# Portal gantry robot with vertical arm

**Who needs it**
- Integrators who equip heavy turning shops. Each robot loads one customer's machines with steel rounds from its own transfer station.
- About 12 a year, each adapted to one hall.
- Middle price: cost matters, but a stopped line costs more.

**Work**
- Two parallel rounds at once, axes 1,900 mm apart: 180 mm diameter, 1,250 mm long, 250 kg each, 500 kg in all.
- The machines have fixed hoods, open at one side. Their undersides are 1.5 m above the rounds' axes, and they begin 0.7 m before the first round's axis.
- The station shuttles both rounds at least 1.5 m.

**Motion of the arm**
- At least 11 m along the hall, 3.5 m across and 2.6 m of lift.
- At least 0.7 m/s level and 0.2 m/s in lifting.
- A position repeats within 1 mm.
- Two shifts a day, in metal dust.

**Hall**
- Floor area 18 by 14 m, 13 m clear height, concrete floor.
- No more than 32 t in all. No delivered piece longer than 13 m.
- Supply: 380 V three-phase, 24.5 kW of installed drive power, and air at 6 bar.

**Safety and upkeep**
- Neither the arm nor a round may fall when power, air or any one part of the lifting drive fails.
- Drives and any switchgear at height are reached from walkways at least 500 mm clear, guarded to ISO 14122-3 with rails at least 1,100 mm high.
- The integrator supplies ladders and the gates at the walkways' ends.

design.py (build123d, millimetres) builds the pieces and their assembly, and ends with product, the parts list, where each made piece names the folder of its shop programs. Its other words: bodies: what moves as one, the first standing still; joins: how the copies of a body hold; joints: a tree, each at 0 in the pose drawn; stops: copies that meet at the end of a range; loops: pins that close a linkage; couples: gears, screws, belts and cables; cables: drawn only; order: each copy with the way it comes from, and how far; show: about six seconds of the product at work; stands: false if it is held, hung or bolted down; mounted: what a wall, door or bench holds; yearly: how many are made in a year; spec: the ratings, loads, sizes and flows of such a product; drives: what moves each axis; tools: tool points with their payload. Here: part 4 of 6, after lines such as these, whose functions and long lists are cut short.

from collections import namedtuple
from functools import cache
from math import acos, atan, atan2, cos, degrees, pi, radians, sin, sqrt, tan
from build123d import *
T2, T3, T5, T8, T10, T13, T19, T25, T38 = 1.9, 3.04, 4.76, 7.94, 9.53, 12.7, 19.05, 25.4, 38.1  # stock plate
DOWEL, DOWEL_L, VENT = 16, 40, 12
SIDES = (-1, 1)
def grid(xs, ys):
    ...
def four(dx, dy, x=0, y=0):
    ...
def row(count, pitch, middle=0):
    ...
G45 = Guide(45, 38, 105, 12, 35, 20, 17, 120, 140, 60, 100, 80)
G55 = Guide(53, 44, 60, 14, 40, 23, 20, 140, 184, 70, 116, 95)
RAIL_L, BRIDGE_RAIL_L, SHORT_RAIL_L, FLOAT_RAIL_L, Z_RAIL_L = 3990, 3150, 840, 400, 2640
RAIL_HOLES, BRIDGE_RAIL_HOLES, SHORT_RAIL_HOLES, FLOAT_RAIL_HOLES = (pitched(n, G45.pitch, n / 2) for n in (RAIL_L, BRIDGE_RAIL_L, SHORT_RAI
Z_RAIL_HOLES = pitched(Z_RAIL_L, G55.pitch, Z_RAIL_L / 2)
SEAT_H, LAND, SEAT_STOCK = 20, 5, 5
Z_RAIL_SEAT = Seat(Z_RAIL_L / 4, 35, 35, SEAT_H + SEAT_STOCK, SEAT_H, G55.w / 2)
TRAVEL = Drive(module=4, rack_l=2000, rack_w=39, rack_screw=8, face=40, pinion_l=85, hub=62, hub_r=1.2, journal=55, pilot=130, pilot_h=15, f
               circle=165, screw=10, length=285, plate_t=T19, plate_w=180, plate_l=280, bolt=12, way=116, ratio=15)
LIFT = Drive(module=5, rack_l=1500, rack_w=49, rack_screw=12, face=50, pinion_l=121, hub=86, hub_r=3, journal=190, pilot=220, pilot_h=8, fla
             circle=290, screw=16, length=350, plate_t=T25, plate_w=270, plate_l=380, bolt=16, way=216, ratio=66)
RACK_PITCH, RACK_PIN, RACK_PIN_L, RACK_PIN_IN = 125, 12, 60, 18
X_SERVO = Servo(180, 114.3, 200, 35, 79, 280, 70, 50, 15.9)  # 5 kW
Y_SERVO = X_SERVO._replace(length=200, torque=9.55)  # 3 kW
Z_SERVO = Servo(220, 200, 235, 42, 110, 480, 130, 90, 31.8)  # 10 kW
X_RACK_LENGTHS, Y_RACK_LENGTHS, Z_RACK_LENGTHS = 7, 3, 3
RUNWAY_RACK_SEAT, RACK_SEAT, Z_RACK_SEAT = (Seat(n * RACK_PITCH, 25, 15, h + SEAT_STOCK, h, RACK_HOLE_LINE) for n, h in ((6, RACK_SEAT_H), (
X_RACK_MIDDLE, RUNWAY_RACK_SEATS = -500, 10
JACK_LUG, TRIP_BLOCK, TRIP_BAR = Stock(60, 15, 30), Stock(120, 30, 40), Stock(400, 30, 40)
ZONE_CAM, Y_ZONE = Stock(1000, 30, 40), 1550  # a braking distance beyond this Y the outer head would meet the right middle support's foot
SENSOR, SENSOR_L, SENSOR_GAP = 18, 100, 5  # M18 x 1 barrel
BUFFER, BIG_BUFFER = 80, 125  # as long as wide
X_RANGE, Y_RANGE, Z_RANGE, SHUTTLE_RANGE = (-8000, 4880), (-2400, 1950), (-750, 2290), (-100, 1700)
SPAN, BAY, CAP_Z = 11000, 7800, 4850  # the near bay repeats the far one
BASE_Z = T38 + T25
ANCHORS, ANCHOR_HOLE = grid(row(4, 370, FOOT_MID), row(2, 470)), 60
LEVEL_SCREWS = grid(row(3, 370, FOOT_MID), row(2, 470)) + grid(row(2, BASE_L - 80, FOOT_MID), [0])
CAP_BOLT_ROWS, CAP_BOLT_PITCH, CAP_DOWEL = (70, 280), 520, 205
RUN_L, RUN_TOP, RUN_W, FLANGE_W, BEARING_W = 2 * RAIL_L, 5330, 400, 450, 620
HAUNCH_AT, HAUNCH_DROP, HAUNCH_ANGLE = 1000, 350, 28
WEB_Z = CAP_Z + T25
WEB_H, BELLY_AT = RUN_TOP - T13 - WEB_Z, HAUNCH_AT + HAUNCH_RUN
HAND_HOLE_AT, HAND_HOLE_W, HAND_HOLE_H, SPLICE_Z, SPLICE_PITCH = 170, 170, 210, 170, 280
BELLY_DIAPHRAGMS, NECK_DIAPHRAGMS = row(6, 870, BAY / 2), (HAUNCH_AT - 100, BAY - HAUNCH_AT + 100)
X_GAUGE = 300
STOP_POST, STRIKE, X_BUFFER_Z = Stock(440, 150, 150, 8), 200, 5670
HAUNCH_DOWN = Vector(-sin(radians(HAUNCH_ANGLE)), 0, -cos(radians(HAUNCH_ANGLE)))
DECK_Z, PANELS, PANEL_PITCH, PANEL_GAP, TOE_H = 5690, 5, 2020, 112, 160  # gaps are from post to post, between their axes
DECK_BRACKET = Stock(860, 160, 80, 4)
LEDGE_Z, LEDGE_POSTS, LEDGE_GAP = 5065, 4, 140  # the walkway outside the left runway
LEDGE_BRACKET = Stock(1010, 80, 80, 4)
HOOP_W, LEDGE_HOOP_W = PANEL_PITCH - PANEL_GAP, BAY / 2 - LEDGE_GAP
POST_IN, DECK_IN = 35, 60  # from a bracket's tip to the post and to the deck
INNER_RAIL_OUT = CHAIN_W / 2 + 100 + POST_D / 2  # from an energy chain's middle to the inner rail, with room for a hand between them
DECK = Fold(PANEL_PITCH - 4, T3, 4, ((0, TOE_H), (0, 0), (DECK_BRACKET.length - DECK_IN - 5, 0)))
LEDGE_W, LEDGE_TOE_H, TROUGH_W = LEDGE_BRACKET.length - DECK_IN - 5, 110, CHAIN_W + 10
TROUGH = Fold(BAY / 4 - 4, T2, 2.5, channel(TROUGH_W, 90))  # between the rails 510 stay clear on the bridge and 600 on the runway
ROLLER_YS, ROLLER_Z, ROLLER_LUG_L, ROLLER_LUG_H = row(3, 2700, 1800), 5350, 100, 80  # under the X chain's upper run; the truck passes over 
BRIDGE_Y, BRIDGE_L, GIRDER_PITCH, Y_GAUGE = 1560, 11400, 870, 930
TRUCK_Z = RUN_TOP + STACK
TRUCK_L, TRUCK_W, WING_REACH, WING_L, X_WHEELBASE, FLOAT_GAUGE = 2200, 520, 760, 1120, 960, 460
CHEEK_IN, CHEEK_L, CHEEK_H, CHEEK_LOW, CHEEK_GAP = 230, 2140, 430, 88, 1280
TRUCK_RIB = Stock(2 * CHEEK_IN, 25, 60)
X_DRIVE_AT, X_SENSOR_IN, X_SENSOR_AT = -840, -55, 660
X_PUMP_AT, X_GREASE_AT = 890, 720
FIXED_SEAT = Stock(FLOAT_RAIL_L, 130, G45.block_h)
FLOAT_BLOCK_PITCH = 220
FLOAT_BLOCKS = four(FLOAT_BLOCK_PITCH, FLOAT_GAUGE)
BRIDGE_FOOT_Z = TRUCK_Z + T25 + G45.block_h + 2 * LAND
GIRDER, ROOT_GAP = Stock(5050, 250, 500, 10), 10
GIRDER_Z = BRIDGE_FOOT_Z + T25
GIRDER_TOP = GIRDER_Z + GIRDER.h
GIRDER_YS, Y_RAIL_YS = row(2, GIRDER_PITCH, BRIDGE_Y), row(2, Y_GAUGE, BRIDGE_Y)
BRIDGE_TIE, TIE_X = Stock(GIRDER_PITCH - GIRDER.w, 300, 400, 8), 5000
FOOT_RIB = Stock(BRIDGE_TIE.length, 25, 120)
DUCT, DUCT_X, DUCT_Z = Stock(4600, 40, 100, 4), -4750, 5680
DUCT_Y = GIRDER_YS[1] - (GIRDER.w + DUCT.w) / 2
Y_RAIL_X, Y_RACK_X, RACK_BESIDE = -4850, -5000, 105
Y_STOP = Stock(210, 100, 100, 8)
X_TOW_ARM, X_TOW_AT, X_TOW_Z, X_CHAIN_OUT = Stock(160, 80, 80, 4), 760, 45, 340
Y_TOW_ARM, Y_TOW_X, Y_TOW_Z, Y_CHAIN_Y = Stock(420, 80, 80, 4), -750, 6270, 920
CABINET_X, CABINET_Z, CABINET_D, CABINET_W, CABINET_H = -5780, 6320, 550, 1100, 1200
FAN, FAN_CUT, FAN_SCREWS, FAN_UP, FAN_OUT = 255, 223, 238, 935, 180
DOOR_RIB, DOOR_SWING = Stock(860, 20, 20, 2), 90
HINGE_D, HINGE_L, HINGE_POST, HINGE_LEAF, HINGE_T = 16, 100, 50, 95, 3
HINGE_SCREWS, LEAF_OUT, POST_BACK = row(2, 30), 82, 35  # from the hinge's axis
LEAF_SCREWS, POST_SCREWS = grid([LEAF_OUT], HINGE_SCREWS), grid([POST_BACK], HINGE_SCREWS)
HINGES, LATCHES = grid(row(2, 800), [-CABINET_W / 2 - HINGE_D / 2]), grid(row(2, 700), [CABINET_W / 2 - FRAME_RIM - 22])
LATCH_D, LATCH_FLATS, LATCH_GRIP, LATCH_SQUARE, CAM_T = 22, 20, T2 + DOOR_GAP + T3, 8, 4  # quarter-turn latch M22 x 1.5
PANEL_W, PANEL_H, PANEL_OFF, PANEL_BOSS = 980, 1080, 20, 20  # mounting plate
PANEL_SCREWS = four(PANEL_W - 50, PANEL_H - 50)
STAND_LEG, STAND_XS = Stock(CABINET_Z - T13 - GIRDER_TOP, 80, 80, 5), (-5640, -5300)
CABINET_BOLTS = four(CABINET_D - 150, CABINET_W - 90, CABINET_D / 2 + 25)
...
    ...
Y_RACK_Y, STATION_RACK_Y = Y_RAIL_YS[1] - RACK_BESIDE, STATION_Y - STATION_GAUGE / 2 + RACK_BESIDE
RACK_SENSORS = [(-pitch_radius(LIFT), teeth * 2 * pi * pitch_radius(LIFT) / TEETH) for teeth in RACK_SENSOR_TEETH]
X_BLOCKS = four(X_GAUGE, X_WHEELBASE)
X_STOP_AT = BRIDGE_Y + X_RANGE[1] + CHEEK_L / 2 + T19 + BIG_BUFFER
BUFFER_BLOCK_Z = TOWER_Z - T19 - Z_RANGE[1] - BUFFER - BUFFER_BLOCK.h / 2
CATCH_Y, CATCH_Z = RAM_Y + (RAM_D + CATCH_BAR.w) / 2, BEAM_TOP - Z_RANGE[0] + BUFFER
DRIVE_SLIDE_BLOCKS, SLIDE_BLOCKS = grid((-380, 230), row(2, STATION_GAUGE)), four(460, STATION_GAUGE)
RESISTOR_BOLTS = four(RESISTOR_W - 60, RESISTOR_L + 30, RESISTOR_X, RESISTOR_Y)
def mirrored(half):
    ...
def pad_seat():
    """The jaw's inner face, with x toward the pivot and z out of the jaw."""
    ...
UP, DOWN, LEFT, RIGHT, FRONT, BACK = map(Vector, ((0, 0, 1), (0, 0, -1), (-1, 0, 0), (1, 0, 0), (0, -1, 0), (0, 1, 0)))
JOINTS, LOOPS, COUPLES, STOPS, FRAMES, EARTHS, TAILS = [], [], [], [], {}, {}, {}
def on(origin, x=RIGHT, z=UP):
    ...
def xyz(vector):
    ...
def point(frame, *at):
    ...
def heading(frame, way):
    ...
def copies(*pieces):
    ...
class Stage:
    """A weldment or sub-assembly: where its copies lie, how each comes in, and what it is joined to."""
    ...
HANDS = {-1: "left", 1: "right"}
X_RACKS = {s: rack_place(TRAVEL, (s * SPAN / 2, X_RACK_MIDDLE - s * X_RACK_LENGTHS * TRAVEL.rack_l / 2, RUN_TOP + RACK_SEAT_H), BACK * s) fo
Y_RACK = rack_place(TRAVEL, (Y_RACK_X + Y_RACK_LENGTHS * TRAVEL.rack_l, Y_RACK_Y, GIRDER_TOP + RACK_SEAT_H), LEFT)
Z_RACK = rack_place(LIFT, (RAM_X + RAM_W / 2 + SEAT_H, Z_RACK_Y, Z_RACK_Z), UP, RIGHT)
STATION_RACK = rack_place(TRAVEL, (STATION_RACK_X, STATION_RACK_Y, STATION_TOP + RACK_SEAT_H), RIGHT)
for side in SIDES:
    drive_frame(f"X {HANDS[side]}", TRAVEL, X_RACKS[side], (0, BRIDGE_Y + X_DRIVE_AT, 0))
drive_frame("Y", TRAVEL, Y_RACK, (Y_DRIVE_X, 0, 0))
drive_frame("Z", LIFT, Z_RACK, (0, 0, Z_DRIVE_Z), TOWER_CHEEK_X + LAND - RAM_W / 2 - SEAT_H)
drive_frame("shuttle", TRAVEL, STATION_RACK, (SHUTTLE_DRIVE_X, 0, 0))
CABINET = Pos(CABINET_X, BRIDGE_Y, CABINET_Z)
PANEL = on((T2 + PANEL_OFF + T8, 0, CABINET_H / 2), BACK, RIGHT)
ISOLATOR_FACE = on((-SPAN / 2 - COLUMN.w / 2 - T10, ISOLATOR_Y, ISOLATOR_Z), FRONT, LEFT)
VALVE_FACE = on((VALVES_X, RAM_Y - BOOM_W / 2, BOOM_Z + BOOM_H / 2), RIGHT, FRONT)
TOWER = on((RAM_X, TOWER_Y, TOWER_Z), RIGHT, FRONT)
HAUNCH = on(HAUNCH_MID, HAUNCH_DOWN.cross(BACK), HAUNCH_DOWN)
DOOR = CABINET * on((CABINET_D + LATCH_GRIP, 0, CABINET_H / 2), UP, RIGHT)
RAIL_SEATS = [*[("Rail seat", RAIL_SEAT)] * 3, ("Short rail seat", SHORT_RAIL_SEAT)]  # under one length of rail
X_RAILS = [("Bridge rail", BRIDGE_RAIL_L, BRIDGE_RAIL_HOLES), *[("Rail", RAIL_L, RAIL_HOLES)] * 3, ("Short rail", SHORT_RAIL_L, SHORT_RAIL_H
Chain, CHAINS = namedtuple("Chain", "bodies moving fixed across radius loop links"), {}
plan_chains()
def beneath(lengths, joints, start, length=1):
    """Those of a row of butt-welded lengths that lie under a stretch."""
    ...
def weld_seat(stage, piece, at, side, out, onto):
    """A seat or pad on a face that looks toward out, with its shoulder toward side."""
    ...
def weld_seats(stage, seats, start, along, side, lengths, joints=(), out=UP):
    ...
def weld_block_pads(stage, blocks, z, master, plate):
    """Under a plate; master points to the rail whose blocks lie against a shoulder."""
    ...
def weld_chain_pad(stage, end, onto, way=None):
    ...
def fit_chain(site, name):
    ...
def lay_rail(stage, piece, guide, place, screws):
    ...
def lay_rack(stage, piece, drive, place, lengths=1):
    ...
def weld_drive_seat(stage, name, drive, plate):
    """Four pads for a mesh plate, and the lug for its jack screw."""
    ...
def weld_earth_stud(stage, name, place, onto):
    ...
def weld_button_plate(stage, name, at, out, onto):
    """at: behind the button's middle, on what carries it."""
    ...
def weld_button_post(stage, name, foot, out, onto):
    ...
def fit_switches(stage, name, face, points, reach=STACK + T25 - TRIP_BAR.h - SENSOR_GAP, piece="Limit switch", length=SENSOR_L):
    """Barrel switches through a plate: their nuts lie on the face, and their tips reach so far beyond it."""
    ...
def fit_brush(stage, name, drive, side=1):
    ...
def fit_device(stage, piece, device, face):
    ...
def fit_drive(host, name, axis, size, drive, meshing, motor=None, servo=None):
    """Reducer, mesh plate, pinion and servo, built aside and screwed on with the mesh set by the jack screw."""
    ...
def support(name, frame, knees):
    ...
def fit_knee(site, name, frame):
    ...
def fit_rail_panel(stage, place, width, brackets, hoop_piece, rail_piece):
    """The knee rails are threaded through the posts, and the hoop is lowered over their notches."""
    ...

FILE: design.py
def runway_girder(name, frame, outward, walkway):
    """outward: the side, along the girder's y, that is turned away from the span."""
    stage, far, out = Stage(name, "frame", frame), Pos(BAY) * Rot(0, 0, 180), BACK * outward
    tops = [stage.put("Top flange", Pos(0, 0, RUN_TOP - T13))]
    tops.append(stage.put("Top flange", Pos(RAIL_L, 0, RUN_TOP - T13), weld=tops[0]))
    inside = [[], []]
    for x in (0, *NECK_DIAPHRAGMS, X_STOP_AT + T19, X_STOP_AT + T19 + STOP_POST.w - T13, RUN_L - T13, *BELLY_DIAPHRAGMS):
        piece, z = ("Belly diaphragm", WEB_Z - HAUNCH_DROP) if x in BELLY_DIAPHRAGMS else ("Neck diaphragm", WEB_Z)
        inside[x > RAIL_L].append(stage.put(piece, on((x, 0, z), UP, RIGHT), DOWN, weld=tops[x > RAIL_L]))
    webs = {}
    for s in SIDES:
        place = on((0, s * (RUN_W - T8) / 2 + T8 / 2, WEB_Z), RIGHT, FRONT)
        first = stage.put("Ledge web" if walkway and s == outward else "Inner web", place, BACK * s, weld=[tops[0], *inside[0]])
        webs[s] = first, stage.put("Outer web", place * Pos(RAIL_L), BACK * s, weld=[tops[1], first, *inside[1]])
    bellies = []
    for k, (end, seat_piece) in enumerate(((Pos(), "Middle seat plate"), (far, "End seat plate"))):
        pair = [webs[s][k] for s in SIDES]
        bellies.append(stage.put("Belly flange", end * Pos(BELLY_AT, 0, WEB_Z - HAUNCH_DROP - T10), DOWN, weld=pair + bellies))
        stage.put("Haunch plate", end * HAUNCH, heading(end, HAUNCH_DOWN), weld=pair)
        stage.put(seat_piece, end * Pos(0, 0, CAP_Z), DOWN, weld=pair)
    for s in SIDES:
        weld_seats(stage, 2 * RAIL_SEATS, (0, s * X_GAUGE / 2, RUN_TOP), RIGHT, BACK * s, tops, [RAIL_L])
    weld_seats(stage, [("Runway rack seat", RUNWAY_RACK_SEAT)] * RUNWAY_RACK_SEATS, (0, 0, RUN_TOP), RIGHT, out, tops, [RAIL_L])
    post = stage.put("Stop post", on((X_STOP_AT + T19 + STOP_POST.w / 2, 0, RUN_TOP), UP, RIGHT), weld=tops[1])
    stage.put("Strike plate", on((X_STOP_AT, 0, X_BUFFER_Z), UP, RIGHT), LEFT, weld=post)
    if walkway:
        tip, decks, troughs = RUN_W / 2 + LEDGE_BRACKET.length, [], []
        trip = BRIDGE_Y + X_RANGE[1] + X_SENSOR_AT - TRIP_BAR.length / 2
        stage.put("Trip bar", Pos(trip, -outward * X_SENSOR_IN, RUN_TOP + TRIP_BAR.h / 2), weld=tops[1])
        for middle in row(2, BAY / 2, BAY / 2):
            brackets = [stage.put("Ledge bracket", on((x, outward * RUN_W / 2, LEDGE_Z - LEDGE_BRACKET.h / 2), out), out, weld=webs[outward][x > RAIL_L])
                        for x in row(LEDGE_POSTS + 2, LEDGE_HOOP_W / (LEDGE_POSTS + 1), middle)]
            edge = Vector(middle, outward * (tip - DECK_IN), LEDGE_Z)
            decks.append(stage.put("Ledge deck", on(edge - out * LEDGE_W, out.cross(UP)), path=[UP * 20, out * LEDGE_W], weld=brackets))
            stage.put("Toe board", on(edge + UP * T5, out.cross(UP), -out), weld=decks[-1])
            troughs += stage.put("Chain trough", [Pos(x - TROUGH.length / 2, outward * X_CHAIN_OUT, LEDGE_Z + T5) for x in row(2, BAY / 4, middle)], weld=decks[-1])
            for y in (tip - POST_IN, X_CHAIN_OUT + INNER_RAIL_OUT):
                fit_rail_panel(stage, Pos(middle, outward * y, LEDGE_Z), LEDGE_HOOP_W, brackets, "Ledge hoop", "Ledge knee rail")
        for x in (outward * y for y in ROLLER_YS if outward * y > 0):
            stage.put("Roller lug", on((x, outward * FLANGE_W / 2, ROLLER_Z), UP.cross(out), out), weld=tops[x > RAIL_L])
        if outward < 0:
            weld_chain_pad(stage, CHAINS["X"].fixed, troughs[0])
        else:
            weld_button_post(stage, "ledge", (LEDGE_BUTTON_Y, tip - DECK_IN - BUTTON_POST.w + 10, LEDGE_Z + T5), LEFT, decks[0])
    else:
        stage.put("Zone cam", Pos(0, -outward * X_SENSOR_IN, RUN_TOP + ZONE_CAM.h / 2), weld=tops[0])
    return stage


def erect_runway(site, s):
    x, hand, caps, knees = s * SPAN / 2, HANDS[s], {}, []
    for k, where in ((-1, "near"), (0, "middle"), (1, "far")):
        frame = Pos(x, k * BAY) * Rot(0, 0, 180 if s > 0 and k else 0)  # the right middle strut stands outside, clear of the outer head
        own = [Pos(x, k * BAY) * Rot(0, 0, 90 * way) for way in SIDES if way != k]
        stage, caps[k] = support(f"{hand} {where} support", frame, own)
        knees += own
        site.put("Sole plate", frame)
        site.fit(stage)
        site.screw("Bolt M20x60", frame * Pos(0, 0, T38 + 60), LEVEL_SCREWS, sideways=400)
        site.screw("Anchor stud", frame * Pos(0, 0, BASE_Z), ANCHORS, 450)
    for bay, where in ((-1, "near"), (1, "far")):
        frame = Pos(x) * Rot(0, 0, 90 * bay)
        site.fit(runway_girder(f"{hand} {where} runway girder", frame, -s * bay, s < 0), UP, 900)
        under = frame * on((0, 0, CAP_Z - T25), RIGHT, DOWN)
        for at, cap in ((CAP_DOWEL, caps[0]), (BAY - CAP_DOWEL, caps[bay])):
            site.screw("Dowel", under * Pos(0, 0, -T25 - DOWEL_L / 2), grid([at], row(2, CAP_BOLT_PITCH)), 50, sideways=400, press=cap)
        rows = [*CAP_BOLT_ROWS, *(BAY + way * at for at in CAP_BOLT_ROWS for way in SIDES)]
        site.screw("Bolt M24x80", under, grid(rows, row(2, CAP_BOLT_PITCH)), sideways=400)
        site.screw("Nut M24", frame * Pos(0, 0, WEB_Z), grid(rows, row(2, CAP_BOLT_PITCH)), 35, sideways=400)
    for out, (piece, way) in grid((LEFT, RIGHT), (("Bolt M20x50", FRONT), ("Nut M20", BACK))):  # through the hand holes
        splice = Vector(x, 0, WEB_Z + SPLICE_Z) + out * SPLICE_PITCH / 2
        site.put(piece, on(splice + way * T13, RIGHT, way), path=[way * HAND_HOLE_AT, LEFT * s * (RUN_W + 50)])
    for k, frame in enumerate(knees):
        fit_knee(site, f"{hand} knee {k + 1}", frame)
    for u, way in zip(row(2, X_GAUGE, x), SIDES):
        y = -RUN_L
        for piece, length, screws in X_RAILS[::way]:
            lay_rail(site, piece, G45, on((u, y, RUN_TOP + SEAT_H), BACK), screws)
            y += length
    return lay_rack(site, "X rack", TRAVEL, X_RACKS[s], X_RACK_LENGTHS)


def fit_truck(site, s, meshing):
    name, middle = f"X {HANDS[s]}", Pos(s * SPAN / 2, BRIDGE_Y, TRUCK_Z + T25)
    for y in row(2, X_WHEELBASE):
        site.put("Guide block", [middle * on((x, y, -T25 - LAND - G45.block_h), BACK) for x in row(2, X_GAUGE)], BACK, RUN_L)
    stage = Stage(f"{HANDS[s]} truck", "bridge", middle)
    sole = stage.put("Truck sole", Pos(0, 0, -T25) if s < 0 else on((0, 0, 0), LEFT, DOWN))
    weld_drive_seat(stage, name, TRAVEL, sole)
    weld_block_pads(stage, X_BLOCKS, -T25, RIGHT * s, sole)
    stage.put("Truck pad", [Pos(0, y) for y in row(2, FLOAT_GAUGE)], weld=sole)
    ribs = stage.put("Truck rib", [Pos(-CHEEK_IN, y, TRUCK_RIB.h / 2) for y in row(2, X_WHEELBASE)], weld=sole)
    cheeks = stage.put("Truck cheek", [on((x - T19 / 2, 0, 0), BACK, RIGHT) for x in row(2, 2 * CHEEK_IN + T19)], weld=[sole, *ribs])
    noses = [on(way * CHEEK_L / 2, UP.cross(way), way) for way in (FRONT, BACK)]
    stage.put("Truck nose", noses, weld=[sole, *cheeks])
    if s < 0:
        arm = stage.put("X tow arm", on((-CHEEK_IN - T19, X_TOW_AT, X_TOW_Z), LEFT), LEFT, weld=cheeks[0])
        weld_chain_pad(stage, CHAINS["X"].moving, arm)
    fit_switches(stage, name, Pos(), grid([-s * X_SENSOR_IN], row(2, 2 * X_SENSOR_AT)))  # overtravel on the left truck, zone on the right one
    fit_device(stage, "Grease pump", GREASE_PUMP, Pos(0, X_PUMP_AT))
    for k, y in enumerate(row(2, FLOAT_GAUGE), 1):
        start = Pos(-FLOAT_RAIL_L / 2, y, LAND)
        if s < 0:
            stage.put("Fixed seat", start * Pos(0, 0, FIXED_SEAT.h / 2))
        else:
            guide = Stage(f"floating seat {k}", "bridge", middle * start)
            guide.put("Float rail", Pos())
            for x in row(2, FLOAT_BLOCK_PITCH, FLOAT_RAIL_L / 2):  # they give a few millimetres along the span, but count as fixed to the truck
                guide.put("Float block", Pos(x), RIGHT, FLOAT_RAIL_L)
            stage.fit(guide)
        stage.screw("Cap screw M12x50", start * on((0, 0, -LAND - T25), RIGHT, DOWN), grid(FLOAT_RAIL_HOLES, [0]))
    for nose in noses:
        stage.screw("Truck buffer", nose * Pos(0, 0, T19), [(0, X_BUFFER_Z - TRUCK_Z - T25)], 30)
    site.fit(stage)
    site.screw("Cap screw M12x45", middle, block_bolts(G45, X_BLOCKS, along_x=False))
    fit_brush(site, name, TRAVEL, -s)
    fit_drive(site, name, "X", "Travel", TRAVEL, meshing, "X", X_SERVO)


def bridge():
    stage, z = Stage("bridge weldment", "bridge"), GIRDER_Z + GIRDER.h / 2
    girders, splices = [], row(2, GIRDER.length + ROOT_GAP)  # [front, rear][left, middle, right]
    for y in GIRDER_YS:
        middle, ends = stage.put("Girder", Pos(-GIRDER.length / 2, y, z)), []
        for s, x in zip(SIDES, splices):
            backing = stage.put("Splice backing", on((x - T25 / 2, y, z), BACK, RIGHT), RIGHT * s, weld=middle)
            ends.append(stage.put("Girder end", on((x + s * ROOT_GAP / 2, y, z), RIGHT * s), RIGHT * s, weld=backing))
            stage.put("Girder diaphragm", on((s * BRIDGE_L / 2, y, z), BACK * s, RIGHT * s), RIGHT * s, weld=ends[-1])
        girders.append([ends[0], middle, ends[1]])
    front, rear = girders
    for s, pair in zip(SIDES, map(list, zip(front[::2], rear[::2]))):
        stage.put("Bridge tie", on((s * TIE_X, BRIDGE_Y - BRIDGE_TIE.length / 2, z), BACK), UP, 600, weld=pair)
        foot = stage.put("Bridge foot", Pos(s * SPAN / 2, BRIDGE_Y, BRIDGE_FOOT_Z), DOWN, weld=pair)
        stage.put("Foot rib", on((s * SPAN / 2, BRIDGE_Y - FOOT_RIB.length / 2, GIRDER_Z + FOOT_RIB.h / 2), BACK), UP, 600, weld=[foot, *pair])
        # These pads are milled with the bridge clamped to the 7 that it sags under the carriage (2 a metre at its ends), so that in use they lie flat
        # on the trucks and load both rails of a runway alike; they are drawn as they lie then, and the sag is left off
        stage.screw("Block pad", on((s * SPAN / 2, BRIDGE_Y, BRIDGE_FOOT_Z), RIGHT, DOWN), FLOAT_BLOCKS, 100, weld=foot)
    stage.put("Service floor", Pos(0, BRIDGE_Y, z + BRIDGE_TIE.h / 2), weld=[front[0], rear[0]])
    for x in (DUCT_X, DUCT_X + DUCT.length):
        stage.put("Cable duct", Pos(x, DUCT_Y, DUCT_Z), DOWN, weld=beneath(rear, splices, x, DUCT.length))
    weld_seats(stage, [("Rack seat", RACK_SEAT)] * 2 * Y_RACK_LENGTHS, (Y_RACK_X, Y_RACK_Y, GIRDER_TOP), RIGHT, BACK, rear, splices)
    legs = []
    for side, girder, y, rail_y in zip(SIDES, girders, GIRDER_YS, Y_RAIL_YS):
        weld_seats(stage, RAIL_SEATS + RAIL_SEATS[:-1], (Y_RAIL_X, rail_y, GIRDER_TOP), RIGHT, BACK * side, girder, splices)
        for s, length, lug, end in zip(SIDES, girder, Y_LUGS, Y_RANGE):
            stage.put("End stop", on((lug + end + s * (BUFFER + Y_STOP.w / 2), rail_y, GIRDER_TOP), UP, RIGHT), weld=length)
        legs += stage.put("Stand leg", [on((x, y, GIRDER_TOP), UP, RIGHT) for x in STAND_XS], weld=girder[0])
    weld_earth_stud(stage, "bridge", Pos(CABINET_X + 450, GIRDER_YS[1] - 80, GIRDER_TOP), rear[0])
    stage.put("Stand plate", CABINET * Pos(0, 0, -T13), weld=legs)
    for length, x, end in zip(front, Y_SENSOR_XS, Y_RANGE):
        stage.put("Trip bar", Pos(x + end - TRIP_BAR.length / 2, Y_SENSOR_Y, GIRDER_TOP + TRIP_BAR.h / 2), weld=length)
    stage.put("Trip bar", Pos(Y_ZONE_SENSOR[0] + Y_ZONE, Y_ZONE_SENSOR[1], GIRDER_TOP + TRIP_BAR.h / 2), weld=front[1])
    wall, brackets, troughs = GIRDER_YS[0] - GIRDER.w / 2, [], []
    tip, level = wall - DECK_BRACKET.length, DECK_Z - DECK_BRACKET.h / 2
    for x in row(2 * PANELS + 1, PANEL_PITCH / 2):
        brackets.append(stage.put("Deck bracket", on((x, wall, level), FRONT), FRONT, weld=beneath(front, splices, x)))
        stage.put("Bracket cap", on((x, tip, level), RIGHT, FRONT), FRONT, weld=brackets[-1])
        stage.put("Bracket rib", on((x + T8 / 2, wall, DECK_Z - DECK_BRACKET.h), FRONT, LEFT), DOWN, weld=brackets[-1])
    for k, x in enumerate(row(PANELS, PANEL_PITCH)):
        fit_rail_panel(stage, Pos(x, tip + POST_IN, DECK_Z), HOOP_W, brackets[2 * k:2 * k + 3], "Handrail hoop", "Knee rail")
        deck = stage.put("Deck", Pos(x - DECK.length / 2, tip + DECK_IN, DECK_Z), weld=brackets[2 * k:2 * k + 3])
        troughs.append(stage.put("Chain trough", Pos(x - TROUGH.length / 2, Y_CHAIN_Y, DECK_Z + T3), weld=deck))
        if k:  # the first stretch is open toward the cabinet's floor
            fit_rail_panel(stage, Pos(x, Y_CHAIN_Y - INNER_RAIL_OUT, DECK_Z), HOOP_W, brackets[2 * k:2 * k + 3], "Handrail hoop", "Knee rail")
    weld_chain_pad(stage, CHAINS["Y"].fixed, troughs[PANELS // 2])
    weld_button_plate(stage, "bridge", (BRIDGE_BUTTON_X, wall, GIRDER_TOP + BUTTON_PLATE_L / 3), FRONT, front[0])
    return stage


def cabinet():
    stage = Stage("cabinet", "bridge", CABINET)
    floor = stage.put("Cabinet floor", Pos())
    weld_earth_stud(stage, "cabinet", Pos(450, 380, T5), floor)
    weld_earth_stud(stage, "under the cabinet", on((450, 290, 0), RIGHT, DOWN), floor)
    shell = stage.put("Cabinet shell", on((0, 0, T5), UP, RIGHT), weld=floor)
    stage.screw("Panel boss", PANEL * Pos(0, 0, -PANEL_OFF - T8), PANEL_SCREWS, CABINET_D, weld=shell)
    for z, _ in HINGES:
        stage.put("Hinge pad", on((CABINET_D + LATCH_GRIP - POST_BACK, CABINET_W / 2 - T2, CABINET_H / 2 + z), LEFT, FRONT), FRONT, 20, weld=shell)
    roof = stage.put("Cabinet roof", Pos(0, 0, CABINET_H - T2), weld=shell)
    front = on((CABINET_D, 0, CABINET_H / 2), UP, RIGHT)
    rim = stage.put("Cabinet frame", front, RIGHT, weld=[floor, shell, roof])
    panel = Stage("switchgear", "bridge", CABINET * PANEL)
    panel.put("Mounting plate", Pos(0, 0, -T8))
    for piece, device in (("Travel amplifier", TRAVEL_AMPLIFIER), ("Lift amplifier", LIFT_AMPLIFIER), ("Supply module", SUPPLY_MODULE), ("Line filter", LINE_FILTER),
                          ("Breaker", BREAKER), ("Contactor", CONTACTOR), ("Power supply", POWER_SUPPLY), ("Motion controller", CONTROLLER),
                          ("Safety controller", SAFETY_CONTROLLER), ("Terminal strip", TERMINAL_STRIP), ("Control breaker", CONTROL_BREAKER)):
        for spot in device.spots:
            fit_device(panel, piece, device, Pos(*spot))
    panel.screw("Board spacer", Pos(*BOARD_AT), BOARD_HOLES, 20)
    panel.put("Brake board", Pos(*BOARD_AT, BOARD_OFF))
    panel.screw("Cap screw M3x8", Pos(*BOARD_AT, BOARD_OFF + BOARD_T), BOARD_HOLES)
    stage.fit(panel, RIGHT)
    stage.screw("Cap screw M8x20", PANEL, PANEL_SCREWS)
    for piece, way in (("Filter fan", FRONT), ("Outlet filter", BACK)):
        face = on(way * CABINET_W / 2 + Vector(FAN_OUT, 0, T5 + FAN_UP), UP, way)
        stage.put(piece, face, way)
        stage.screw("Cap screw M4x16", face * Pos(0, 0, 8), four(FAN_SCREWS, FAN_SCREWS))
        stage.put("Lock nut M4", [face * on((*p, -T2), RIGHT, DOWN) for p in four(FAN_SCREWS, FAN_SCREWS)], path=[way * -95, RIGHT * CABINET_D])
    for piece, points in (("Power gland", POWER_GLANDS), ("Signal gland", SIGNAL_GLANDS)):
        stage.screw(piece, on((0, 0, 0), RIGHT, DOWN), points, 20)
    stage.put("Door gasket", front * Pos(0, 0, T3), RIGHT, glue=rim)
    return stage


def fit_door(site):
    """Two hinges at the rear edge, and two quarter-turn latches at the front one."""
    stage, inside = Stage("door", "door", DOOR), on((0, 0, -T2), RIGHT, DOWN)
    door = stage.put("Cabinet door", Pos(0, 0, -T2))
    for angle in range(0, 360, 90):
        stage.put("Door rib", inside * Rot(0, 0, angle) * Pos(-(DOOR_RIB.length + DOOR_RIB.w) / 2, DOOR_RIB.length / 2, DOOR_RIB.h / 2), DOWN, weld=door)
    weld_earth_stud(stage, "door", inside * Pos(-350, 380), door)
    leaf_screws = [(x + up, y + out) for x, y in HINGES for out, up in LEAF_SCREWS]
    stage.put("Hinge pad", [inside * Pos(x, -y - LEAF_OUT) * Rot(0, 0, 90) for x, y in HINGES], DOWN, 20, weld=door)
    hinges = [on((*p, 0), UP, RIGHT) for p in HINGES]
    for hinge in hinges:
        leaf = stage.put("Hinge leaf", hinge, UP, 100)
        post = stage.put("Hinge post", hinge, body="bridge", unit=True)
    stage.screw("Cap screw M6x12", Pos(0, 0, HINGE_T), leaf_screws)
    latches = {f"{level} latch": Pos(*p) * Rot(0, 0, 90) for level, p in zip(("lower", "upper"), LATCHES)}
    JOINTS.append({"name": "door", "type": "hinge", "on": "bridge", "moves": "door", "at": xyz(point(DOOR, *HINGES[0])), "axis": xyz(UP),
                   "range": [0, DOOR_SWING], "after": dict.fromkeys(latches, 90), "holds_by": "hand"})
    STOPS.append({"joint": "door", "at": DOOR_SWING, "between": [leaf, post]})
    for name, place in latches.items():
        collar = stage.put("Latch housing", place, UP, 50)
        handle = stage.put("Latch handle", place, body=name, unit=True)
        stage.put("Latch nut", place * inside, DOWN, 30)
        stage.put("Latch cam", place * Pos(0, 0, -LATCH_GRIP), DOWN, 30, body=name)
        stage.screw("Cap screw M6x12", place * on((0, 0, -LATCH_GRIP - CAM_T), RIGHT, DOWN), [(0, 0)], body=name)
        JOINTS.append({"name": name, "type": "hinge", "on": "door", "moves": name, "at": xyz((DOOR * place).position), "axis": xyz(RIGHT),
                       "range": [0, 90], "holds_by": [handle, collar]})
        STOPS.extend({"joint": name, "at": end, "between": [handle, collar]} for end in (0, 90))
    site.fit(stage, path=[BACK * 20, RIGHT * 300])
    for hinge in hinges:
        site.screw("Cap screw M6x12", DOOR * hinge * on((0, HINGE_T - HINGE_D / 2, 0), LEFT, BACK), POST_SCREWS)


def carriage():
    stage = Stage("carriage weldment", "carriage")
    saddles = [stage.put(piece, Pos(0, BRIDGE_Y, SADDLE_Z)) for piece in ("Left saddle", "Right saddle")]
    weld_drive_seat(stage, "Y", TRAVEL, saddles[0])
    weld_earth_stud(stage, "carriage", FRAMES["Y"] * Pos(140, -125, -LAND), saddles[0])
    cross = []
    for saddle, x in zip(saddles, Y_BLOCK_XS):
        weld_block_pads(stage, grid([x], Y_RAIL_YS), SADDLE_Z, BACK, saddle)
        cross.append(stage.put("Saddle rib", on((x - T25 / 2, BRIDGE_Y, BEAM_Z), BACK, RIGHT), weld=saddle))
    front, rear = stage.put("Carriage beam", [Pos(BEAM_X, y, BEAM_Z + CARRIAGE_BEAM.h / 2) for y in BEAM_YS], weld=saddles + cross)
    tower = stage.put("Tower plate", TOWER, BACK, 150, weld=front)
    for x, z in Z_BLOCKS + ARRESTERS:
        piece = "Z datum pad" if x < 0 and (x, z) in Z_BLOCKS else "Z block pad"
        weld_seat(stage, piece, point(TOWER, x, z), RIGHT if z > TOWER_H / 2 else LEFT, BACK, tower)
    ribs = [x for pitch in (TOWER_RIB_PITCH, Z_GAUGE) for x in row(2, pitch, RAM_X)]
    stage.put("Tower rib", [on((x + T25 / 2, TOWER_Y - T25, TOWER_Z), FRONT, LEFT) for x in ribs], FRONT, weld=[tower, front])
    stage.put("Tower cheek", on((RAM_X - TOWER_CHEEK_X, TOWER_Y, BEAM_Z), BACK, RIGHT), UP, 600, weld=[tower, rear])
    cheek = stage.put("Drive cheek", on((RAM_X + TOWER_CHEEK_X - T25, TOWER_Y, BEAM_Z), BACK, RIGHT), UP, 600, weld=[tower, rear])
    weld_drive_seat(stage, "Z", LIFT, cheek)
    for z, way in ((TOWER_Z - T19, DOWN), (TOWER_Z + TOWER_H, UP)):
        stage.put("Tower strike", Pos(RAM_X, TOWER_Y, z), way, weld=tower)
    arm = stage.put("Y tow arm", on((Y_TOW_X, BEAM_YS[0] - CARRIAGE_BEAM.w / 2, Y_TOW_Z), FRONT), FRONT, weld=front)
    weld_chain_pad(stage, CHAINS["Y"].moving, arm)
    stage.put("Mast seat", Pos(MAST_X, RAM_Y, BEAM_TOP), weld=[front, rear])
    faces = [on((x, BRIDGE_Y, BEAM_Z), BACK * s, RIGHT * s) for s, x in zip(SIDES, Y_LUGS)]
    for face, saddle in zip(faces, saddles):
        stage.put("Buffer lug", [face * Pos(u, 0, -T25) for u in row(2, Y_GAUGE)], weld=saddle)
    for face in faces:
        stage.screw("Buffer", face, grid(row(2, Y_GAUGE), [LUG_HOLE]), 30)
    on_rails = TOWER * Pos(0, 0, -G55.block_h - LAND)
    stage.put("Z guide block", [on_rails * Pos(*p) * Rot(0, 0, 90) for p in Z_BLOCKS], BACK, 150)
    stage.put("Fall arrester", [on_rails * Pos(*p) * Rot(0, 0, 90) for p in ARRESTERS], BACK, 150)
    stage.screw("Cap screw M14x45", TOWER * Pos(0, 0, T25), block_bolts(G55, Z_BLOCKS + ARRESTERS, along_x=False))
    fit_switches(stage, "Z", TOWER * Pos(0, 0, T25), Z_SENSORS, T25 + RAM_FRONT - TOWER_Y - TRIP_BLOCK.w - SENSOR_GAP)
    fit_switches(stage, "Y", Pos(0, 0, BEAM_Z), [*grid(Y_SENSOR_XS, [Y_SENSOR_Y]), Y_ZONE_SENSOR])
    fit_device(stage, "Junction box", CARRIAGE_BOX, Pos(*CARRIAGE_BOX.spots[0], BEAM_Z) * Rot(0, 0, 90))
    fit_device(stage, "Grease pump", GREASE_PUMP, Pos(*GREASE_PUMP.spots[0], BEAM_Z))
    return stage


def ram():
    stage, middle = Stage("ram weldment", "ram"), Pos(RAM_X, RAM_Y, RAM_Z)
    lower = stage.put("Lower ram face", on((RAM_X, RAM_FRONT, RAM_Z), UP, BACK))
    faces = [lower, stage.put("Upper ram face", on((RAM_X, RAM_FRONT, RAM_Z + RAM_SPLICE), UP, BACK), weld=lower)]
    inside = [[], []]
    for z in RAM_DIAPHRAGMS:
        inside[z > RAM_L / 2].append(stage.put("Ram diaphragm", middle * Pos(0, 0, z), BACK, weld=faces[z >= RAM_SPLICE]))
    sides = {s: [] for s in SIDES}
    for k, s in grid((0, 1), SIDES):
        place = middle * on((s * RAM_W / 2, 0, k * RAM_L / 2), UP, LEFT * s)
        sides[s].append(stage.put("Ram side", place, RIGHT * s, weld=[faces[k], *inside[k], *sides[s]]))
    backs = []
    for k in (0, 1):
        backs.append(stage.put("Ram back", middle * on((0, RAM_D / 2, k * RAM_L / 2), UP, FRONT), BACK, weld=[sides[s][k] for s in SIDES] + backs))
    stage.put("Ram flange", middle * Pos(0, 0, -T19), DOWN, weld=[faces[0], backs[0], *(sides[s][0] for s in SIDES)])
    stage.put("Ram cap", middle * Pos(0, 0, RAM_L), weld=[faces[1], backs[1], *(sides[s][1] for s in SIDES)])
    rail_z = RAM_Z + RAM_L / 2 - Z_RAIL_L
    for s in SIDES:
        seats = [("Z rail seat", Z_RAIL_SEAT)] * round(2 * Z_RAIL_L / Z_RAIL_SEAT.length)
        weld_seats(stage, seats, (RAM_X + s * Z_GAUGE / 2, RAM_FRONT, rail_z), UP, RIGHT * s, faces, [RAM_Z + RAM_SPLICE], FRONT)
    weld_seats(stage, [("Z rack seat", Z_RACK_SEAT)] * len(RACK_PINS), (RAM_X + RAM_W / 2, Z_RACK_Y, Z_RACK_Z), UP, BACK, sides[1], [RAM_Z + RAM_L / 2], RIGHT)
    stage.put("Brace pad", on((RAM_X + RAM_W / 2, RAM_Y, BRACE_Z), UP, RIGHT), RIGHT, weld=sides[1][0])
    stage.put("Buffer pad", on((RAM_X, RAM_FRONT, BUFFER_BLOCK_Z), RIGHT, FRONT), FRONT, weld=faces[0])
    for (x, z), end, face in zip(Z_SENSORS, Z_RANGE, faces[::-1]):
        stage.put("Trip block", on((RAM_X + x, RAM_FRONT - TRIP_BLOCK.w / 2, TOWER_Z + z - end - TRIP_BLOCK.length / 2), UP, RIGHT), FRONT, weld=face)
    bar = stage.put("Catch bar", Pos(RAM_X - CATCH_BAR.length / 2, CATCH_Y, CATCH_Z + CATCH_BAR.h / 2), BACK, weld=backs[1])
    ribs = [on((x - T13 / 2, RAM_Y + RAM_D / 2, CATCH_Z + CATCH_BAR.h), BACK, RIGHT) for x in row(2, RAM_W - T13, RAM_X)]
    stage.put("Catch rib", ribs, BACK, weld=[bar, backs[1]])
    for x, z in grid(row(2, Z_GAUGE, RAM_X), (rail_z, rail_z + Z_RAIL_L)):
        lay_rail(stage, "Z rail", G55, on((x, RAM_FRONT - SEAT_H, z), UP, FRONT), Z_RAIL_HOLES)
    meshing = lay_rack(stage, "Z rack", LIFT, Z_RACK, Z_RACK_LENGTHS)
    for x, seat in zip(RACK_PINS, copies("Z rack seat")):
        stage.screw("Rack pin", Z_RACK * Pos(0, 0, -RACK_PIN_IN), [(x, -rack_line(LIFT))], RACK_PIN_L + 10, press=seat)
    stage.screw("Buffer", on((RAM_X, RAM_FRONT - Z_BUFFER_OUT, RAM_TOP), RIGHT, DOWN), grid(TOP_BUFFERS, [0]), 30)
    stage.screw("Buffer", on((RAM_X, BEAM_YS[1], CATCH_Z), RIGHT, DOWN), grid(CATCH_BUFFERS, [0]), 30)
    stage.screw("Signal gland", middle * Pos(0, 0, RAM_L + T19), grid([CAP_HOLE_X], row(2, CAP_HOLE_PITCH)), 20)
    return stage, meshing


def fit_sleeve(site):
    """Screwed to the ram's cap once the ram is in its guides, because the hall is too low for both at once."""
    stage, top = Stage("sleeve and arm", "ram"), Pos(ARM_X, RAM_Y, RAM_TOP + T19 + T13)
    lean = Vector(-sin(radians(ARM_LEAN)), 0, cos(radians(ARM_LEAN)))
    foot = stage.put("Tie flange", top * Pos(0, 0, -T13))
    arm = stage.put("Sleeve arm", on(top.position, lean, FRONT), weld=foot)
    floor = stage.put("Sleeve floor", Pos(SLEEVE_X, RAM_Y, SLEEVE_Z - T8), weld=arm)
    holder = Stage("chain sleeve", "ram")
    sleeve = holder.put("Chain sleeve", on((SLEEVE_X, RAM_Y, SLEEVE_Z), UP, RIGHT), weld=floor)
    weld_chain_pad(holder, CHAINS["Z"].moving, sleeve, UP)
    stage.fit(holder)
    site.fit(stage)
    site.screw("Cap screw M12x30", top, TIE_BOLTS)


def fit_skirt(site):
    stage, flare = Stage("ram foot", "ram", Pos(RAM_X, RAM_Y, SKIRT_Z)), (SKIRT_W - SKIRT_TOP_W) / 2
    flange = stage.put("Skirt flange", Pos(0, 0, -T19))
    walls = stage.put("Skirt face", [on((0, y + T8 / 2, 0), RIGHT, FRONT) for y in row(2, RAM_D - T8)], weld=flange)
    for turn in (Rot(0, 0, 0), Rot(0, 0, 180)):
        along = Vector(-flare, 0, SKIRT_H).normalized()
        place = turn * on(RIGHT * SKIRT_W / 2 + along * T8 * flare / SKIRT_H, along, along.cross(BACK))
        walls.append(stage.put("Skirt side", place, weld=[flange, *walls[:2]]))
    top = stage.put("Skirt top", Pos(0, 0, SKIRT_H), weld=walls)
    site.fit(stage, DOWN)
    site.screw("Dowel", Pos(RAM_X, RAM_Y, RAM_Z - DOWEL_L), RAM_DOWELS, 45, press=top)
    site.screw("Cap screw M20x40", Pos(RAM_X, RAM_Y, RAM_Z), RAM_BOLTS)

def boom():
    stage, level = Stage("boom weldment", "ram", Pos(BOOM_X, RAM_Y, BOOM_Z)), BOOM_H / 2
    splice = BOOM_L - BOOM_SPLICE
    bottom = stage.put("Boom bottom", Pos())
    bottoms = [bottom, stage.put("Boom tip bottom", Pos(splice), weld=bottom)]
    inside = [[], []]
    for x in BOOM_DIAPHRAGMS:
        inside[x > BOOM_SPLICE].append(stage.put("Boom diaphragm", on((x, 0, level), BACK, RIGHT), weld=bottoms[x > splice]))
    roots, webs = [], []
    for s in SIDES:
        place = on((0, s * (BOOM_W - T8) / 2 + T8 / 2, level), RIGHT, FRONT)
        roots.append(stage.put("Boom root web", place, BACK * s, weld=[bottom, *inside[0]]))
        webs.append(stage.put("Boom web", place * Pos(BOOM_SPLICE), BACK * s, weld=[roots[-1], *bottoms, *inside[1]]))
    top = stage.put("Boom top", Pos(0, 0, BOOM_H - T8), weld=roots + webs)
    stage.put("Boom tip top", Pos(splice, 0, BOOM_H - T8), weld=[top, *webs])
    stage.put("Boom pad", Pos(RAM_X - BOOM_X, 0, BOOM_H), weld=top)
    stage.put("Brace pad", Pos(BRACE_FOOT_X - BOOM_X, 0, BOOM_H), weld=top)
    stage.put("Boom strap", Pos(BOOM_STRAP_X - BOOM_X, 0, -T13), DOWN, weld=bottoms[1])
    inner, outer = (Pos(x - BOOM_X, 0, -HANGER_H) for x in HEAD_XS)
    walls = stage.put("Hanger web", [inner * on((0, y + T13 / 2, 0), RIGHT, FRONT) for y in row(2, BOOM_W - T13)], DOWN, weld=bottom)
    walls += stage.put("Hanger end", [inner * on((x - T13 / 2, 0, 0), BACK, RIGHT) for x in row(2, HEAD_PLATE_L - 40)], DOWN, weld=[bottom, *walls])
    stage.put("Hanger flange", inner * Pos(0, 0, -T25), DOWN, weld=walls)
    yoke = stage.put("Yoke plate", outer * Pos(0, 0, HANGER_H - T19), DOWN, weld=bottoms[1])
    legs = [outer * Rot(0, 0, a) * on((0, y + T19 / 2, 0), RIGHT, FRONT) for a, y in grid((0, 180), row(2, HEAD_GAP + T19))]
    stage.put("Hanger flange", outer * Pos(0, 0, -T25), DOWN, weld=stage.put("Yoke leg", legs, DOWN, weld=yoke))
    return stage


def fit_brace(site):
    stage = Stage("brace", "ram")
    upper, lower = on((BRACE_X, RAM_Y, BRACE_Z), UP, RIGHT), Pos(BRACE_FOOT_X, RAM_Y, BOOM_TOP + T19 + T13)
    tube = stage.put("Brace tube", on(upper.position, (cos(radians(BRACE_ANGLE)), 0, -sin(radians(BRACE_ANGLE))), BACK))
    stage.put("Brace plate", lower * Pos(0, 0, -T13), DOWN, weld=tube)
    plate = stage.put("Brace plate", upper * Pos(0, 0, -T13), LEFT, weld=tube)
    stage.put("Brace tab", Pos(BRACE_X, RAM_Y, BRACE_Z + (BRACE_PLATE_L - BRACE_TAB.h) / 2 - 6), RIGHT, weld=plate)
    site.fit(stage, FRONT)
    for face in (upper, lower):
        site.screw("Cap screw M16x30", face, BRACE_BOLTS)


def fit_head(site, number, x):
    """A cylinder pushes the crosshead down; two pairs of links spread the jaws' tails, which closes their tips."""
    frame, rod = Pos(x, RAM_Y, HEAD_Z), f"clamp {number}"
    stage = Stage(f"head {number}", "ram", frame)
    shelf = stage.put("Head shelf", Pos(0, 0, SHELF_Z - T19))
    walls = stage.put("Head wall", [on((s * SHELF_L / 2, 0, -T19), DOWN, RIGHT * s) for s in SIDES], weld=shelf)
    halves = (Rot(0, 0, 180), Rot(0, 0, 0))
    for turn in halves:
        out = heading(turn, BACK)
        cheek = stage.put("Head cheek", turn * on((0, PIVOT_GRIP / 2, 0), RIGHT, FRONT), out, weld=[shelf, *walls[:2]])
        stage.put("Head rib", turn * Pos(0, PIVOT_GRIP / 2, HEAD_RIB_Z), out, weld=cheek)
        walls.append(cheek)
    plate = stage.put("Head plate", Pos(0, 0, -T19), weld=walls)
    barrel = stage.put("Cylinder", Pos(0, 0, SHELF_Z))
    piston = stage.put("Piston rod", Pos(0, 0, SHELF_Z), body=rod, unit=True)
    stage.screw("Cap screw M12x35", on((0, 0, SHELF_Z - T19), RIGHT, DOWN), four(CYLINDER_BOLTS, CYLINDER_BOLTS))
    stage.put("Rod nut", Pos(0, 0, CROSS_Z + CROSS_PIN_DOWN), DOWN, 400, body=rod)
    JOINTS.append({"name": rod, "type": "slide", "on": "ram", "moves": rod, "at": xyz(point(frame, 0, 0, SHELF_Z)), "axis": xyz(DOWN), "range": [0, STROKE]})
    STOPS.extend({"joint": rod, "at": end, "between": [piston, barrel]} for end in (0, STROKE))

    tongs = Stage(f"tongs {number}", rod, frame)
    cross = tongs.put("Crosshead", Pos(-CROSSHEAD.length / 2, 0, CROSS_Z + CROSS_PIN_DOWN - CROSSHEAD.h / 2))
    knuckle, pivot = Vector(CROSS_PIN, 0, CROSS_Z), Vector(PIVOT[0], 0, PIVOT[1])
    tail = pivot + Vector(TAIL[0], 0, TAIL[1])

    def through(centre, grip):
        return on(centre + FRONT * grip / 2, RIGHT, BACK)

    for s, turn in zip(SIDES, halves):
        jaw, links, out = f"{HANDS[s]} jaw {number}", f"{HANDS[s]} links {number}", heading(turn, FRONT)
        tongs.put("Bush", turn * through(knuckle, JAW_T), out, 60, press=cross)
        finger, place = Stage(jaw, jaw, frame), turn * on(pivot + BACK * JAW_T / 2, RIGHT, FRONT)
        lever = finger.put("Jaw", place)
        finger.put("Bush", [turn * through(centre, JAW_T) for centre in (pivot, tail)], out, 60, press=lever)
        seat = place * pad_seat().location
        finger.put("Jaw pad", seat * on((0, JAW_T / 2, 0), RIGHT, FRONT), heading(seat, UP), 40)
        finger.screw("Cap screw M8x25", seat * Pos(0, 0, PAD_T - PAD_SINK), grid(row(2, PAD_SCREWS), [0]))
        tongs.fit(finger, DOWN)
        tongs.body = links
        for way in SIDES:
            tongs.put("Toggle link", turn * on(knuckle + BACK * (way * (LINK_GRIP - T13) + T13) / 2, tail - knuckle, FRONT), -out * way, 60)
        for centre in (knuckle, tail):
            pin = tongs.put("Link pin", turn * through(centre, LINK_GRIP), out, 100)
            tongs.put("Circlip", turn * through(centre, LINK_GRIP) * Pos(0, 0, LINK_GRIP + CLIP_PLAY + 0.05), -out, 20, snap=pin)
        JOINTS.append({"name": jaw, "type": "hinge", "on": "ram", "moves": jaw, "at": xyz(point(frame * turn, *pivot)), "axis": xyz(BACK)})
        JOINTS.append({"name": links, "type": "hinge", "on": rod, "moves": links, "at": xyz(point(frame * turn, *knuckle)), "axis": xyz(BACK)})
        LOOPS.append({"between": [links, jaw], "at": xyz(point(frame * turn, *tail)), "axis": xyz(BACK)})
        tongs.body = rod
    stage.fit(tongs, DOWN)
    for centre in (Vector(u, 0, z) for u, z in mirrored([PIVOT])):
        stage.put("Jaw spacer", [on(centre + way * (JAW_T + JAW_PLAY) / 2, way) for way in (FRONT, BACK)], DOWN)
        pin = stage.put("Pivot pin", through(centre, PIVOT_GRIP), FRONT, 220)
        stage.put("Pivot shims", through(centre, PIVOT_GRIP) * Pos(0, 0, PIVOT_GRIP), BACK, 20)
        stage.put("Circlip", through(centre, PIVOT_GRIP) * Pos(0, 0, PIVOT_GRIP + WELD_PLAY + CLIP_PLAY + 0.05), BACK, 20, snap=pin)
    for way in (FRONT, BACK):
        face = on(way * PIVOT_GRIP / 2 + UP * SLOT_Z, UP.cross(way), way)
        stage.put("Guide plate", face, way, 100)
        stage.screw("Cap screw M8x25", face * Pos(0, 0, T13), GUIDE_SCREWS)
        stage.put("Guide shoe", on(way * JAW_T / 2 + UP * (CROSS_Z - SHOE / 2), way), way, 100, body=rod)
    pin = stage.put("Guide pin", through(UP * CROSS_Z, GUIDE_GRIP), FRONT, GUIDE_GRIP + 30, body=rod)
    stage.put("Circlip", through(UP * CROSS_Z, GUIDE_GRIP) * Pos(0, 0, GUIDE_GRIP + CLIP_PLAY + 0.05), BACK, 20, body=rod, snap=pin)
    eye = Pos(0, PIVOT_GRIP / 2 + SENSOR_OUT, HEAD_RIB_Z)
    stage.put("Part sensor", eye * Pos(0, 0, -20), DOWN, 70)
    stage.put("Sensor nut", eye * Pos(0, 0, -4), DOWN, 30)
    stage.screw("Dowel", Pos(0, 0, -T19), HEAD_DOWELS, 30, press=plate)
    site.fit(stage, DOWN)
    site.screw("Cap screw M16x40", frame * on((0, 0, -T19), RIGHT, DOWN), HEAD_BOLTS)


def fit_mast(site):
    stage = Stage("mast", "carriage", Pos(MAST_X, RAM_Y))
    foot = stage.put("Mast foot", Pos(0, 0, BEAM_TOP + T19))
    mast = stage.put("Mast", on((0, 0, MAST_TOP - MAST.length), UP, RIGHT), weld=foot)
    trough = stage.put("Mast trough", on((MAST.w / 2, 0, MAST_TROUGH_Z), UP, RIGHT), RIGHT, weld=mast)
    weld_chain_pad(stage, CHAINS["Z"].fixed, trough)
    arm = on((MAST.w / 2, 0, CAMERA_Z), UP, LEFT)
    stage.put("Camera", arm, LEFT)
    stage.screw("Cap screw M5x16", arm * Pos(0, 0, 3), grid(row(2, CAMERA_SCREWS), [0]))
    stage.screw("Lock nut M5", arm * on((0, 0, -T3), RIGHT, DOWN), grid(row(2, CAMERA_SCREWS), [0]), 20)
    site.fit(stage)
    site.screw("Cap screw M16x30", Pos(MAST_X, RAM_Y, MAST_TOP - MAST.length), MAST_BOLTS)


def erect_station(site):
    stage, level = Stage("station frame", "frame", Pos(0, STATION_Y)), STATION_Z + STATION_BEAM.h / 2
    beams = stage.put("Station beam", [Pos(STATION_X, y, level) for y in row(2, STATION_PITCH)])
    stage.put("Station tie", [on((x, -STATION_TIE.length / 2, level), BACK) for x in row(4, 1920, STATION_X + STATION_BEAM.length / 2)], weld=beams)
    bars = stage.put("Foot bar", [Pos(x, 0, STATION_Z - T25) for x in STATION_FEET], DOWN, weld=beams)
    for s, beam in zip(SIDES, beams):
        weld_seats(stage, RAIL_SEATS + RAIL_SEATS[-1:], (STATION_RAIL_X, s * STATION_GAUGE / 2, STATION_TOP), RIGHT, BACK * s, [beam])
    weld_seats(stage, [("Rack seat", RACK_SEAT)] * 2, (STATION_RACK_X, STATION_RACK_Y - STATION_Y, STATION_TOP), RIGHT, FRONT, beams[:1])
    for s, lug, end, (x, y) in zip(SIDES, SHUTTLE_LUGS, SHUTTLE_RANGE, SHUTTLE_SENSORS):
        foot = Vector(lug + end + s * (BUFFER + Y_STOP.w / 2), STATION_GAUGE / 2, STATION_TOP)
        post = stage.put("End stop", on(foot, UP, RIGHT), weld=beams[1])
        stage.put("Stop rib", on(foot + Vector(Y_STOP.w, T19) * s / 2, RIGHT * s, FRONT * s), weld=[beams[1], post])
        stage.put("Trip block", Pos(x + end - TRIP_BLOCK.length / 2, y - STATION_Y, STATION_TOP + TRIP_BLOCK.h / 2), weld=beams[1])
    weld_earth_stud(stage, "station", Pos(STATION_FEET[4] + 34, -FOOT_OUT - 20, STATION_Z), bars[4])
    legs = []
    for x in TRAY_XS:
        arm = stage.put("Tray arm", on((x, -(STATION_PITCH + STATION_BEAM.w) / 2, TRAY_Z - 50), FRONT), FRONT, weld=beams[0])
        legs.append(stage.put("Tray leg", on((x, TRAY_Y - STATION_Y, T5), UP, RIGHT), FRONT, weld=arm))
        stage.put("Tray shoe", Pos(x, TRAY_Y - STATION_Y), FRONT, weld=legs[-1])
    trays = [stage.put("Tray", Pos(TRAY_XS[1] + (k - 1) * TRAY.length, TRAY_Y - STATION_Y, TRAY_Z), weld=legs[k:k + 2]) for k in (0, 1)]
    weld_chain_pad(stage, CHAINS["Shuttle"].fixed, trays[1])
    arm = stage.put("Tray arm", on((STATION_BUTTON_X, -(STATION_PITCH + STATION_BEAM.w) / 2, TRAY_Z - 50), FRONT), FRONT, weld=beams[0])
    weld_button_post(stage, "station", (STATION_BUTTON_X, TRAY_Y - STATION_Y, STATION_Z), FRONT, arm)
    stage.put("Levelling foot", [Pos(*p) for p in grid(STATION_FEET, row(2, 2 * FOOT_OUT))], DOWN, 100)
    site.body = "frame"
    site.fit(stage, UP, 300)
    rail_ys, z = row(2, STATION_GAUGE, STATION_Y), STATION_TOP + SEAT_H
    meshing = lay_rack(site, "Station rack", TRAVEL, STATION_RACK)
    for y in rail_ys:
        lay_rail(site, "Rail", G45, Pos(STATION_RAIL_X, y, z), RAIL_HOLES)
    slides = ((-1, "Drive slide", PEDESTAL_X, DRIVE_SLIDE_BLOCKS), (1, "Slide", PEDESTAL_X + HEAD_PITCH, SLIDE_BLOCKS))
    for x in (middle + u for _, _, middle, blocks in slides for u, _ in blocks[::2]):
        site.put("Guide block", [Pos(x, y, z) for y in rail_ys], body="shuttle", path=[RIGHT * (STATION_RAIL_X + RAIL_L + G45.block_l - x), UP * 300])
    for y in rail_ys:
        lay_rail(site, "Short rail", G45, Pos(STATION_RAIL_X + RAIL_L, y, z), SHORT_RAIL_HOLES)
    site.body, tie = "shuttle", Stage("tie bar", "shuttle")
    bar, pads = tie.put("Tie bar", Pos(PEDESTAL_X + (HEAD_PITCH - TIE_BAR_L) / 2, STATION_Y, TIE_BAR_Z)), []
    for (s, piece, x, blocks), lug in zip(slides, SHUTTLE_LUGS):
        stage = Stage(f"{HANDS[s]} pedestal", "shuttle", Pos(x, STATION_Y, SLIDE_Z + T25))
        slide = stage.put(piece, Pos(0, 0, -T25))
        weld_block_pads(stage, blocks, -T25, FRONT, slide)
        post = stage.put("Pedestal", on((0, 0, 0), UP, RIGHT), weld=slide)
        top = stage.put("Pedestal top", Pos(0, 0, PEDESTAL.length), weld=post)
        stage.put("Cradle", [on((0, y + T19 / 2, PEDESTAL.length + T13), RIGHT, FRONT) for y in row(2, CRADLE_PITCH)], weld=top)
        pad = on((-s * PEDESTAL.w / 2, 0, TIE_BAR_Z - SLIDE_Z - T25), UP, LEFT * s)
        stage.put("Tie pad", pad, LEFT * s, weld=post)
        pads.append(stage.frame * pad * Pos(0, 0, T19))
        tie.put("Tie flange", pads[-1], RIGHT * s, weld=bar)
        if s < 0:
            weld_drive_seat(stage, "shuttle", TRAVEL, slide)
            arm = stage.put("Shuttle tow arm", on((SHUTTLE_TOW_X - x, -PEDESTAL.h / 2, SHUTTLE_TOW_Z - SLIDE_Z - T25), FRONT), FRONT, weld=post)
            weld_chain_pad(stage, CHAINS["Shuttle"].moving, arm)
        face = on((lug - x, STATION_GAUGE / 2, 0), BACK * s, RIGHT * s)
        stage.put("Buffer lug", face * Pos(0, 0, -T25), weld=slide)
        stage.screw("Buffer", face, [(0, LUG_HOLE)], 30)
        stage.put("Work stop", Pos(-WORK_STOP.length / 2, WORK_STOP_Y, PEDESTAL.length + T13))
        stage.screw("Washer M12", Pos(0, 0, PEDESTAL.length + T13 + T8), WORK_STOP_HOLES[-2:], 30)
        stage.screw("Cap screw M12x30", Pos(0, 0, PEDESTAL.length + T13 + T8 + 2.5), WORK_STOP_HOLES[-2:])
        if s < 0:
            fit_switches(stage, "shuttle", Pos(-x, -STATION_Y), SHUTTLE_SENSORS)
        site.fit(stage, UP, 300)
        site.screw("Cap screw M12x45", stage.frame, block_bolts(G45, blocks))
    site.fit(tie, UP, 700)
    for pad in pads:
        site.screw("Cap screw M12x30", pad * Pos(0, 0, T13), TIE_BOLTS)
    fit_drive(site, "shuttle", "shuttle", "Travel", TRAVEL, meshing)
    site.put("Station plug", on((PLUG_X, PLUG_Y, PLUG_D / 2), UP, RIGHT), body="frame")
    site.put("Station socket", on((PLUG_X + PLUG_L, PLUG_Y, PLUG_D / 2), UP, RIGHT), RIGHT, 40, body="frame")


def erect():
    """The whole machine, from the floor up."""
    for name, parent, body, at, axis, travel in (
            ("X", "frame", "bridge", (0, BRIDGE_Y, TRUCK_Z), BACK, X_RANGE), ("Y", "bridge", "carriage", (RAM_X, BRIDGE_Y, SADDLE_Z), RIGHT, Y_RANGE),
            ("Z", "carriage", "ram", (RAM_X, RAM_Y, BEAM_Z), UP, Z_RANGE), ("shuttle", "frame", "shuttle", (PEDESTAL_X, STATION_Y, SLIDE_Z), RIGHT, SHUTTLE_RANGE)):
        JOINTS.append({"name": name, "type": "slide", "on": parent, "moves": body, "at": xyz(at), "axis": xyz(axis), "range": list(travel)})
    JOINTS[0]["after"] = {"Z": 400}  # the heads need lifting only where the bridge crosses the station
    site = Stage("site", "frame")
    x_racks = {s: erect_runway(site, s) for s in SIDES}
    fit_device(site, "Isolator", ISOLATOR, ISOLATOR_FACE)
    for piece, device in (("Air unit", AIR_UNIT), ("Station feeder", FEEDER)):
        fit_device(site, piece, device, ISOLATOR_FACE * Pos(*device.spots[0]))

    site.body = "bridge"
    for s in SIDES:
        fit_truck(site, s, x_racks[s])
    site.fit(bridge(), UP, 1000)
    for s in SIDES:
        site.screw("Cap screw M12x45", Pos(s * SPAN / 2, BRIDGE_Y, GIRDER_Z), block_bolts(G45, FLOAT_BLOCKS))
    for y in Y_RAIL_YS:
        lay_rail(site, "Rail", G45, Pos(Y_RAIL_X, y, GIRDER_TOP + SEAT_H), RAIL_HOLES)
        lay_rail(site, "Bridge rail", G45, Pos(Y_RAIL_X + RAIL_L, y, GIRDER_TOP + SEAT_H), BRIDGE_RAIL_HOLES)
    y_rack = lay_rack(site, "Y rack", TRAVEL, Y_RACK, Y_RACK_LENGTHS)
    site.fit(cabinet())
    site.screw("Cap screw M8x16", CABINET * Pos(0, 0, T5), CABINET_BOLTS)
    fit_door(site)
    site.put("Braking resistor", CABINET * Pos(RESISTOR_X, RESISTOR_Y))
    site.screw("Cap screw M8x16", CABINET * Pos(0, 0, T5), RESISTOR_BOLTS)

    site.body = "carriage"
    for x in reversed(Y_BLOCK_XS):
        site.put("Guide block", [Pos(x, y, GIRDER_TOP + SEAT_H) for y in Y_RAIL_YS], path=[LEFT * (x - Y_RAIL_X + G45.block_l / 2 + 8), UP * 300])
    site.fit(carriage(), UP, 1200)
    site.screw("Cap screw M12x45", Pos(0, 0, BEAM_Z), block_bolts(G45, grid(Y_BLOCK_XS, Y_RAIL_YS)))
    fit_brush(site, "Y", TRAVEL)
    fit_drive(site, "Y", "Y", "Travel", TRAVEL, y_rack, "Y", Y_SERVO)
    stage, z_rack = ram()
    site.fit(stage, UP, 4300)
    fit_brush(site, "Z", LIFT)
    reach = TOWER_CHEEK_X - RAM_W / 2 - SEAT_H - LIFT.rack_w - RACK_SENSOR_GAP
    fit_switches(site, "rack", FRAMES["Z"] * Pos(0, 0, -LAND), RACK_SENSORS, reach, "Rack sensor", RACK_SENSOR_L)
    fit_drive(site, "Z", "Z", "Lift", LIFT, z_rack, "Z", Z_SERVO)
    fit_mast(site)

    site.body = "ram"
    fit_sleeve(site)
    site.put("Buffer block", Pos(RAM_X - BUFFER_BLOCK.length / 2, RAM_FRONT - T25 - BUFFER_BLOCK.w / 2, BUFFER_BLOCK_Z), FRONT)
    site.screw("Cap screw M16x140", on((RAM_X, RAM_FRONT - T25 - BUFFER_BLOCK.w, BUFFER_BLOCK_Z), RIGHT, FRONT), grid(BUFFER_BOLTS, [0]))
    site.screw("Buffer", Pos(RAM_X, RAM_FRONT - Z_BUFFER_OUT, BUFFER_BLOCK_Z + BUFFER_BLOCK.h / 2), grid(LOW_BUFFERS, [0]), 30)
    fit_skirt(site)
    site.fit(boom(), DOWN)
    site.screw("Dowel", Pos(RAM_X, RAM_Y, SKIRT_Z - DOWEL_L), FOOT_DOWELS, 45, press="Boom pad-1")
    site.screw("Bolt M24x45", Pos(RAM_X, RAM_Y, SKIRT_Z), FOOT_BOLTS)
    fit_brace(site)
    fit_device(site, "Valve terminal", VALVES, VALVE_FACE)
    for number, x in enumerate(HEAD_XS, 1):
        fit_head(site, number, x)
    erect_station(site)
    for name, body in (("ledge", "frame"), ("station", "frame"), ("bridge", "bridge")):
        site.body = body
        fit_device(site, "Stop button", STOP_BUTTON, FRAMES[f"{name} button"])
    for name in CHAINS:
        fit_chain(site, name)
    for y in ROLLER_YS:  # they turn freely, but count as fixed to the runway
        face = on((-(SPAN + FLANGE_W) / 2 - T19, y, ROLLER_Z), UP, LEFT)
        site.put("Roller axle", face, LEFT, 200, body="frame")
        site.put("Chain roller", face, body="frame", unit=True)
    return site.steps


ORDER = erect()

# ---------------------------------------------------------------- cables and hoses

CABLES = []
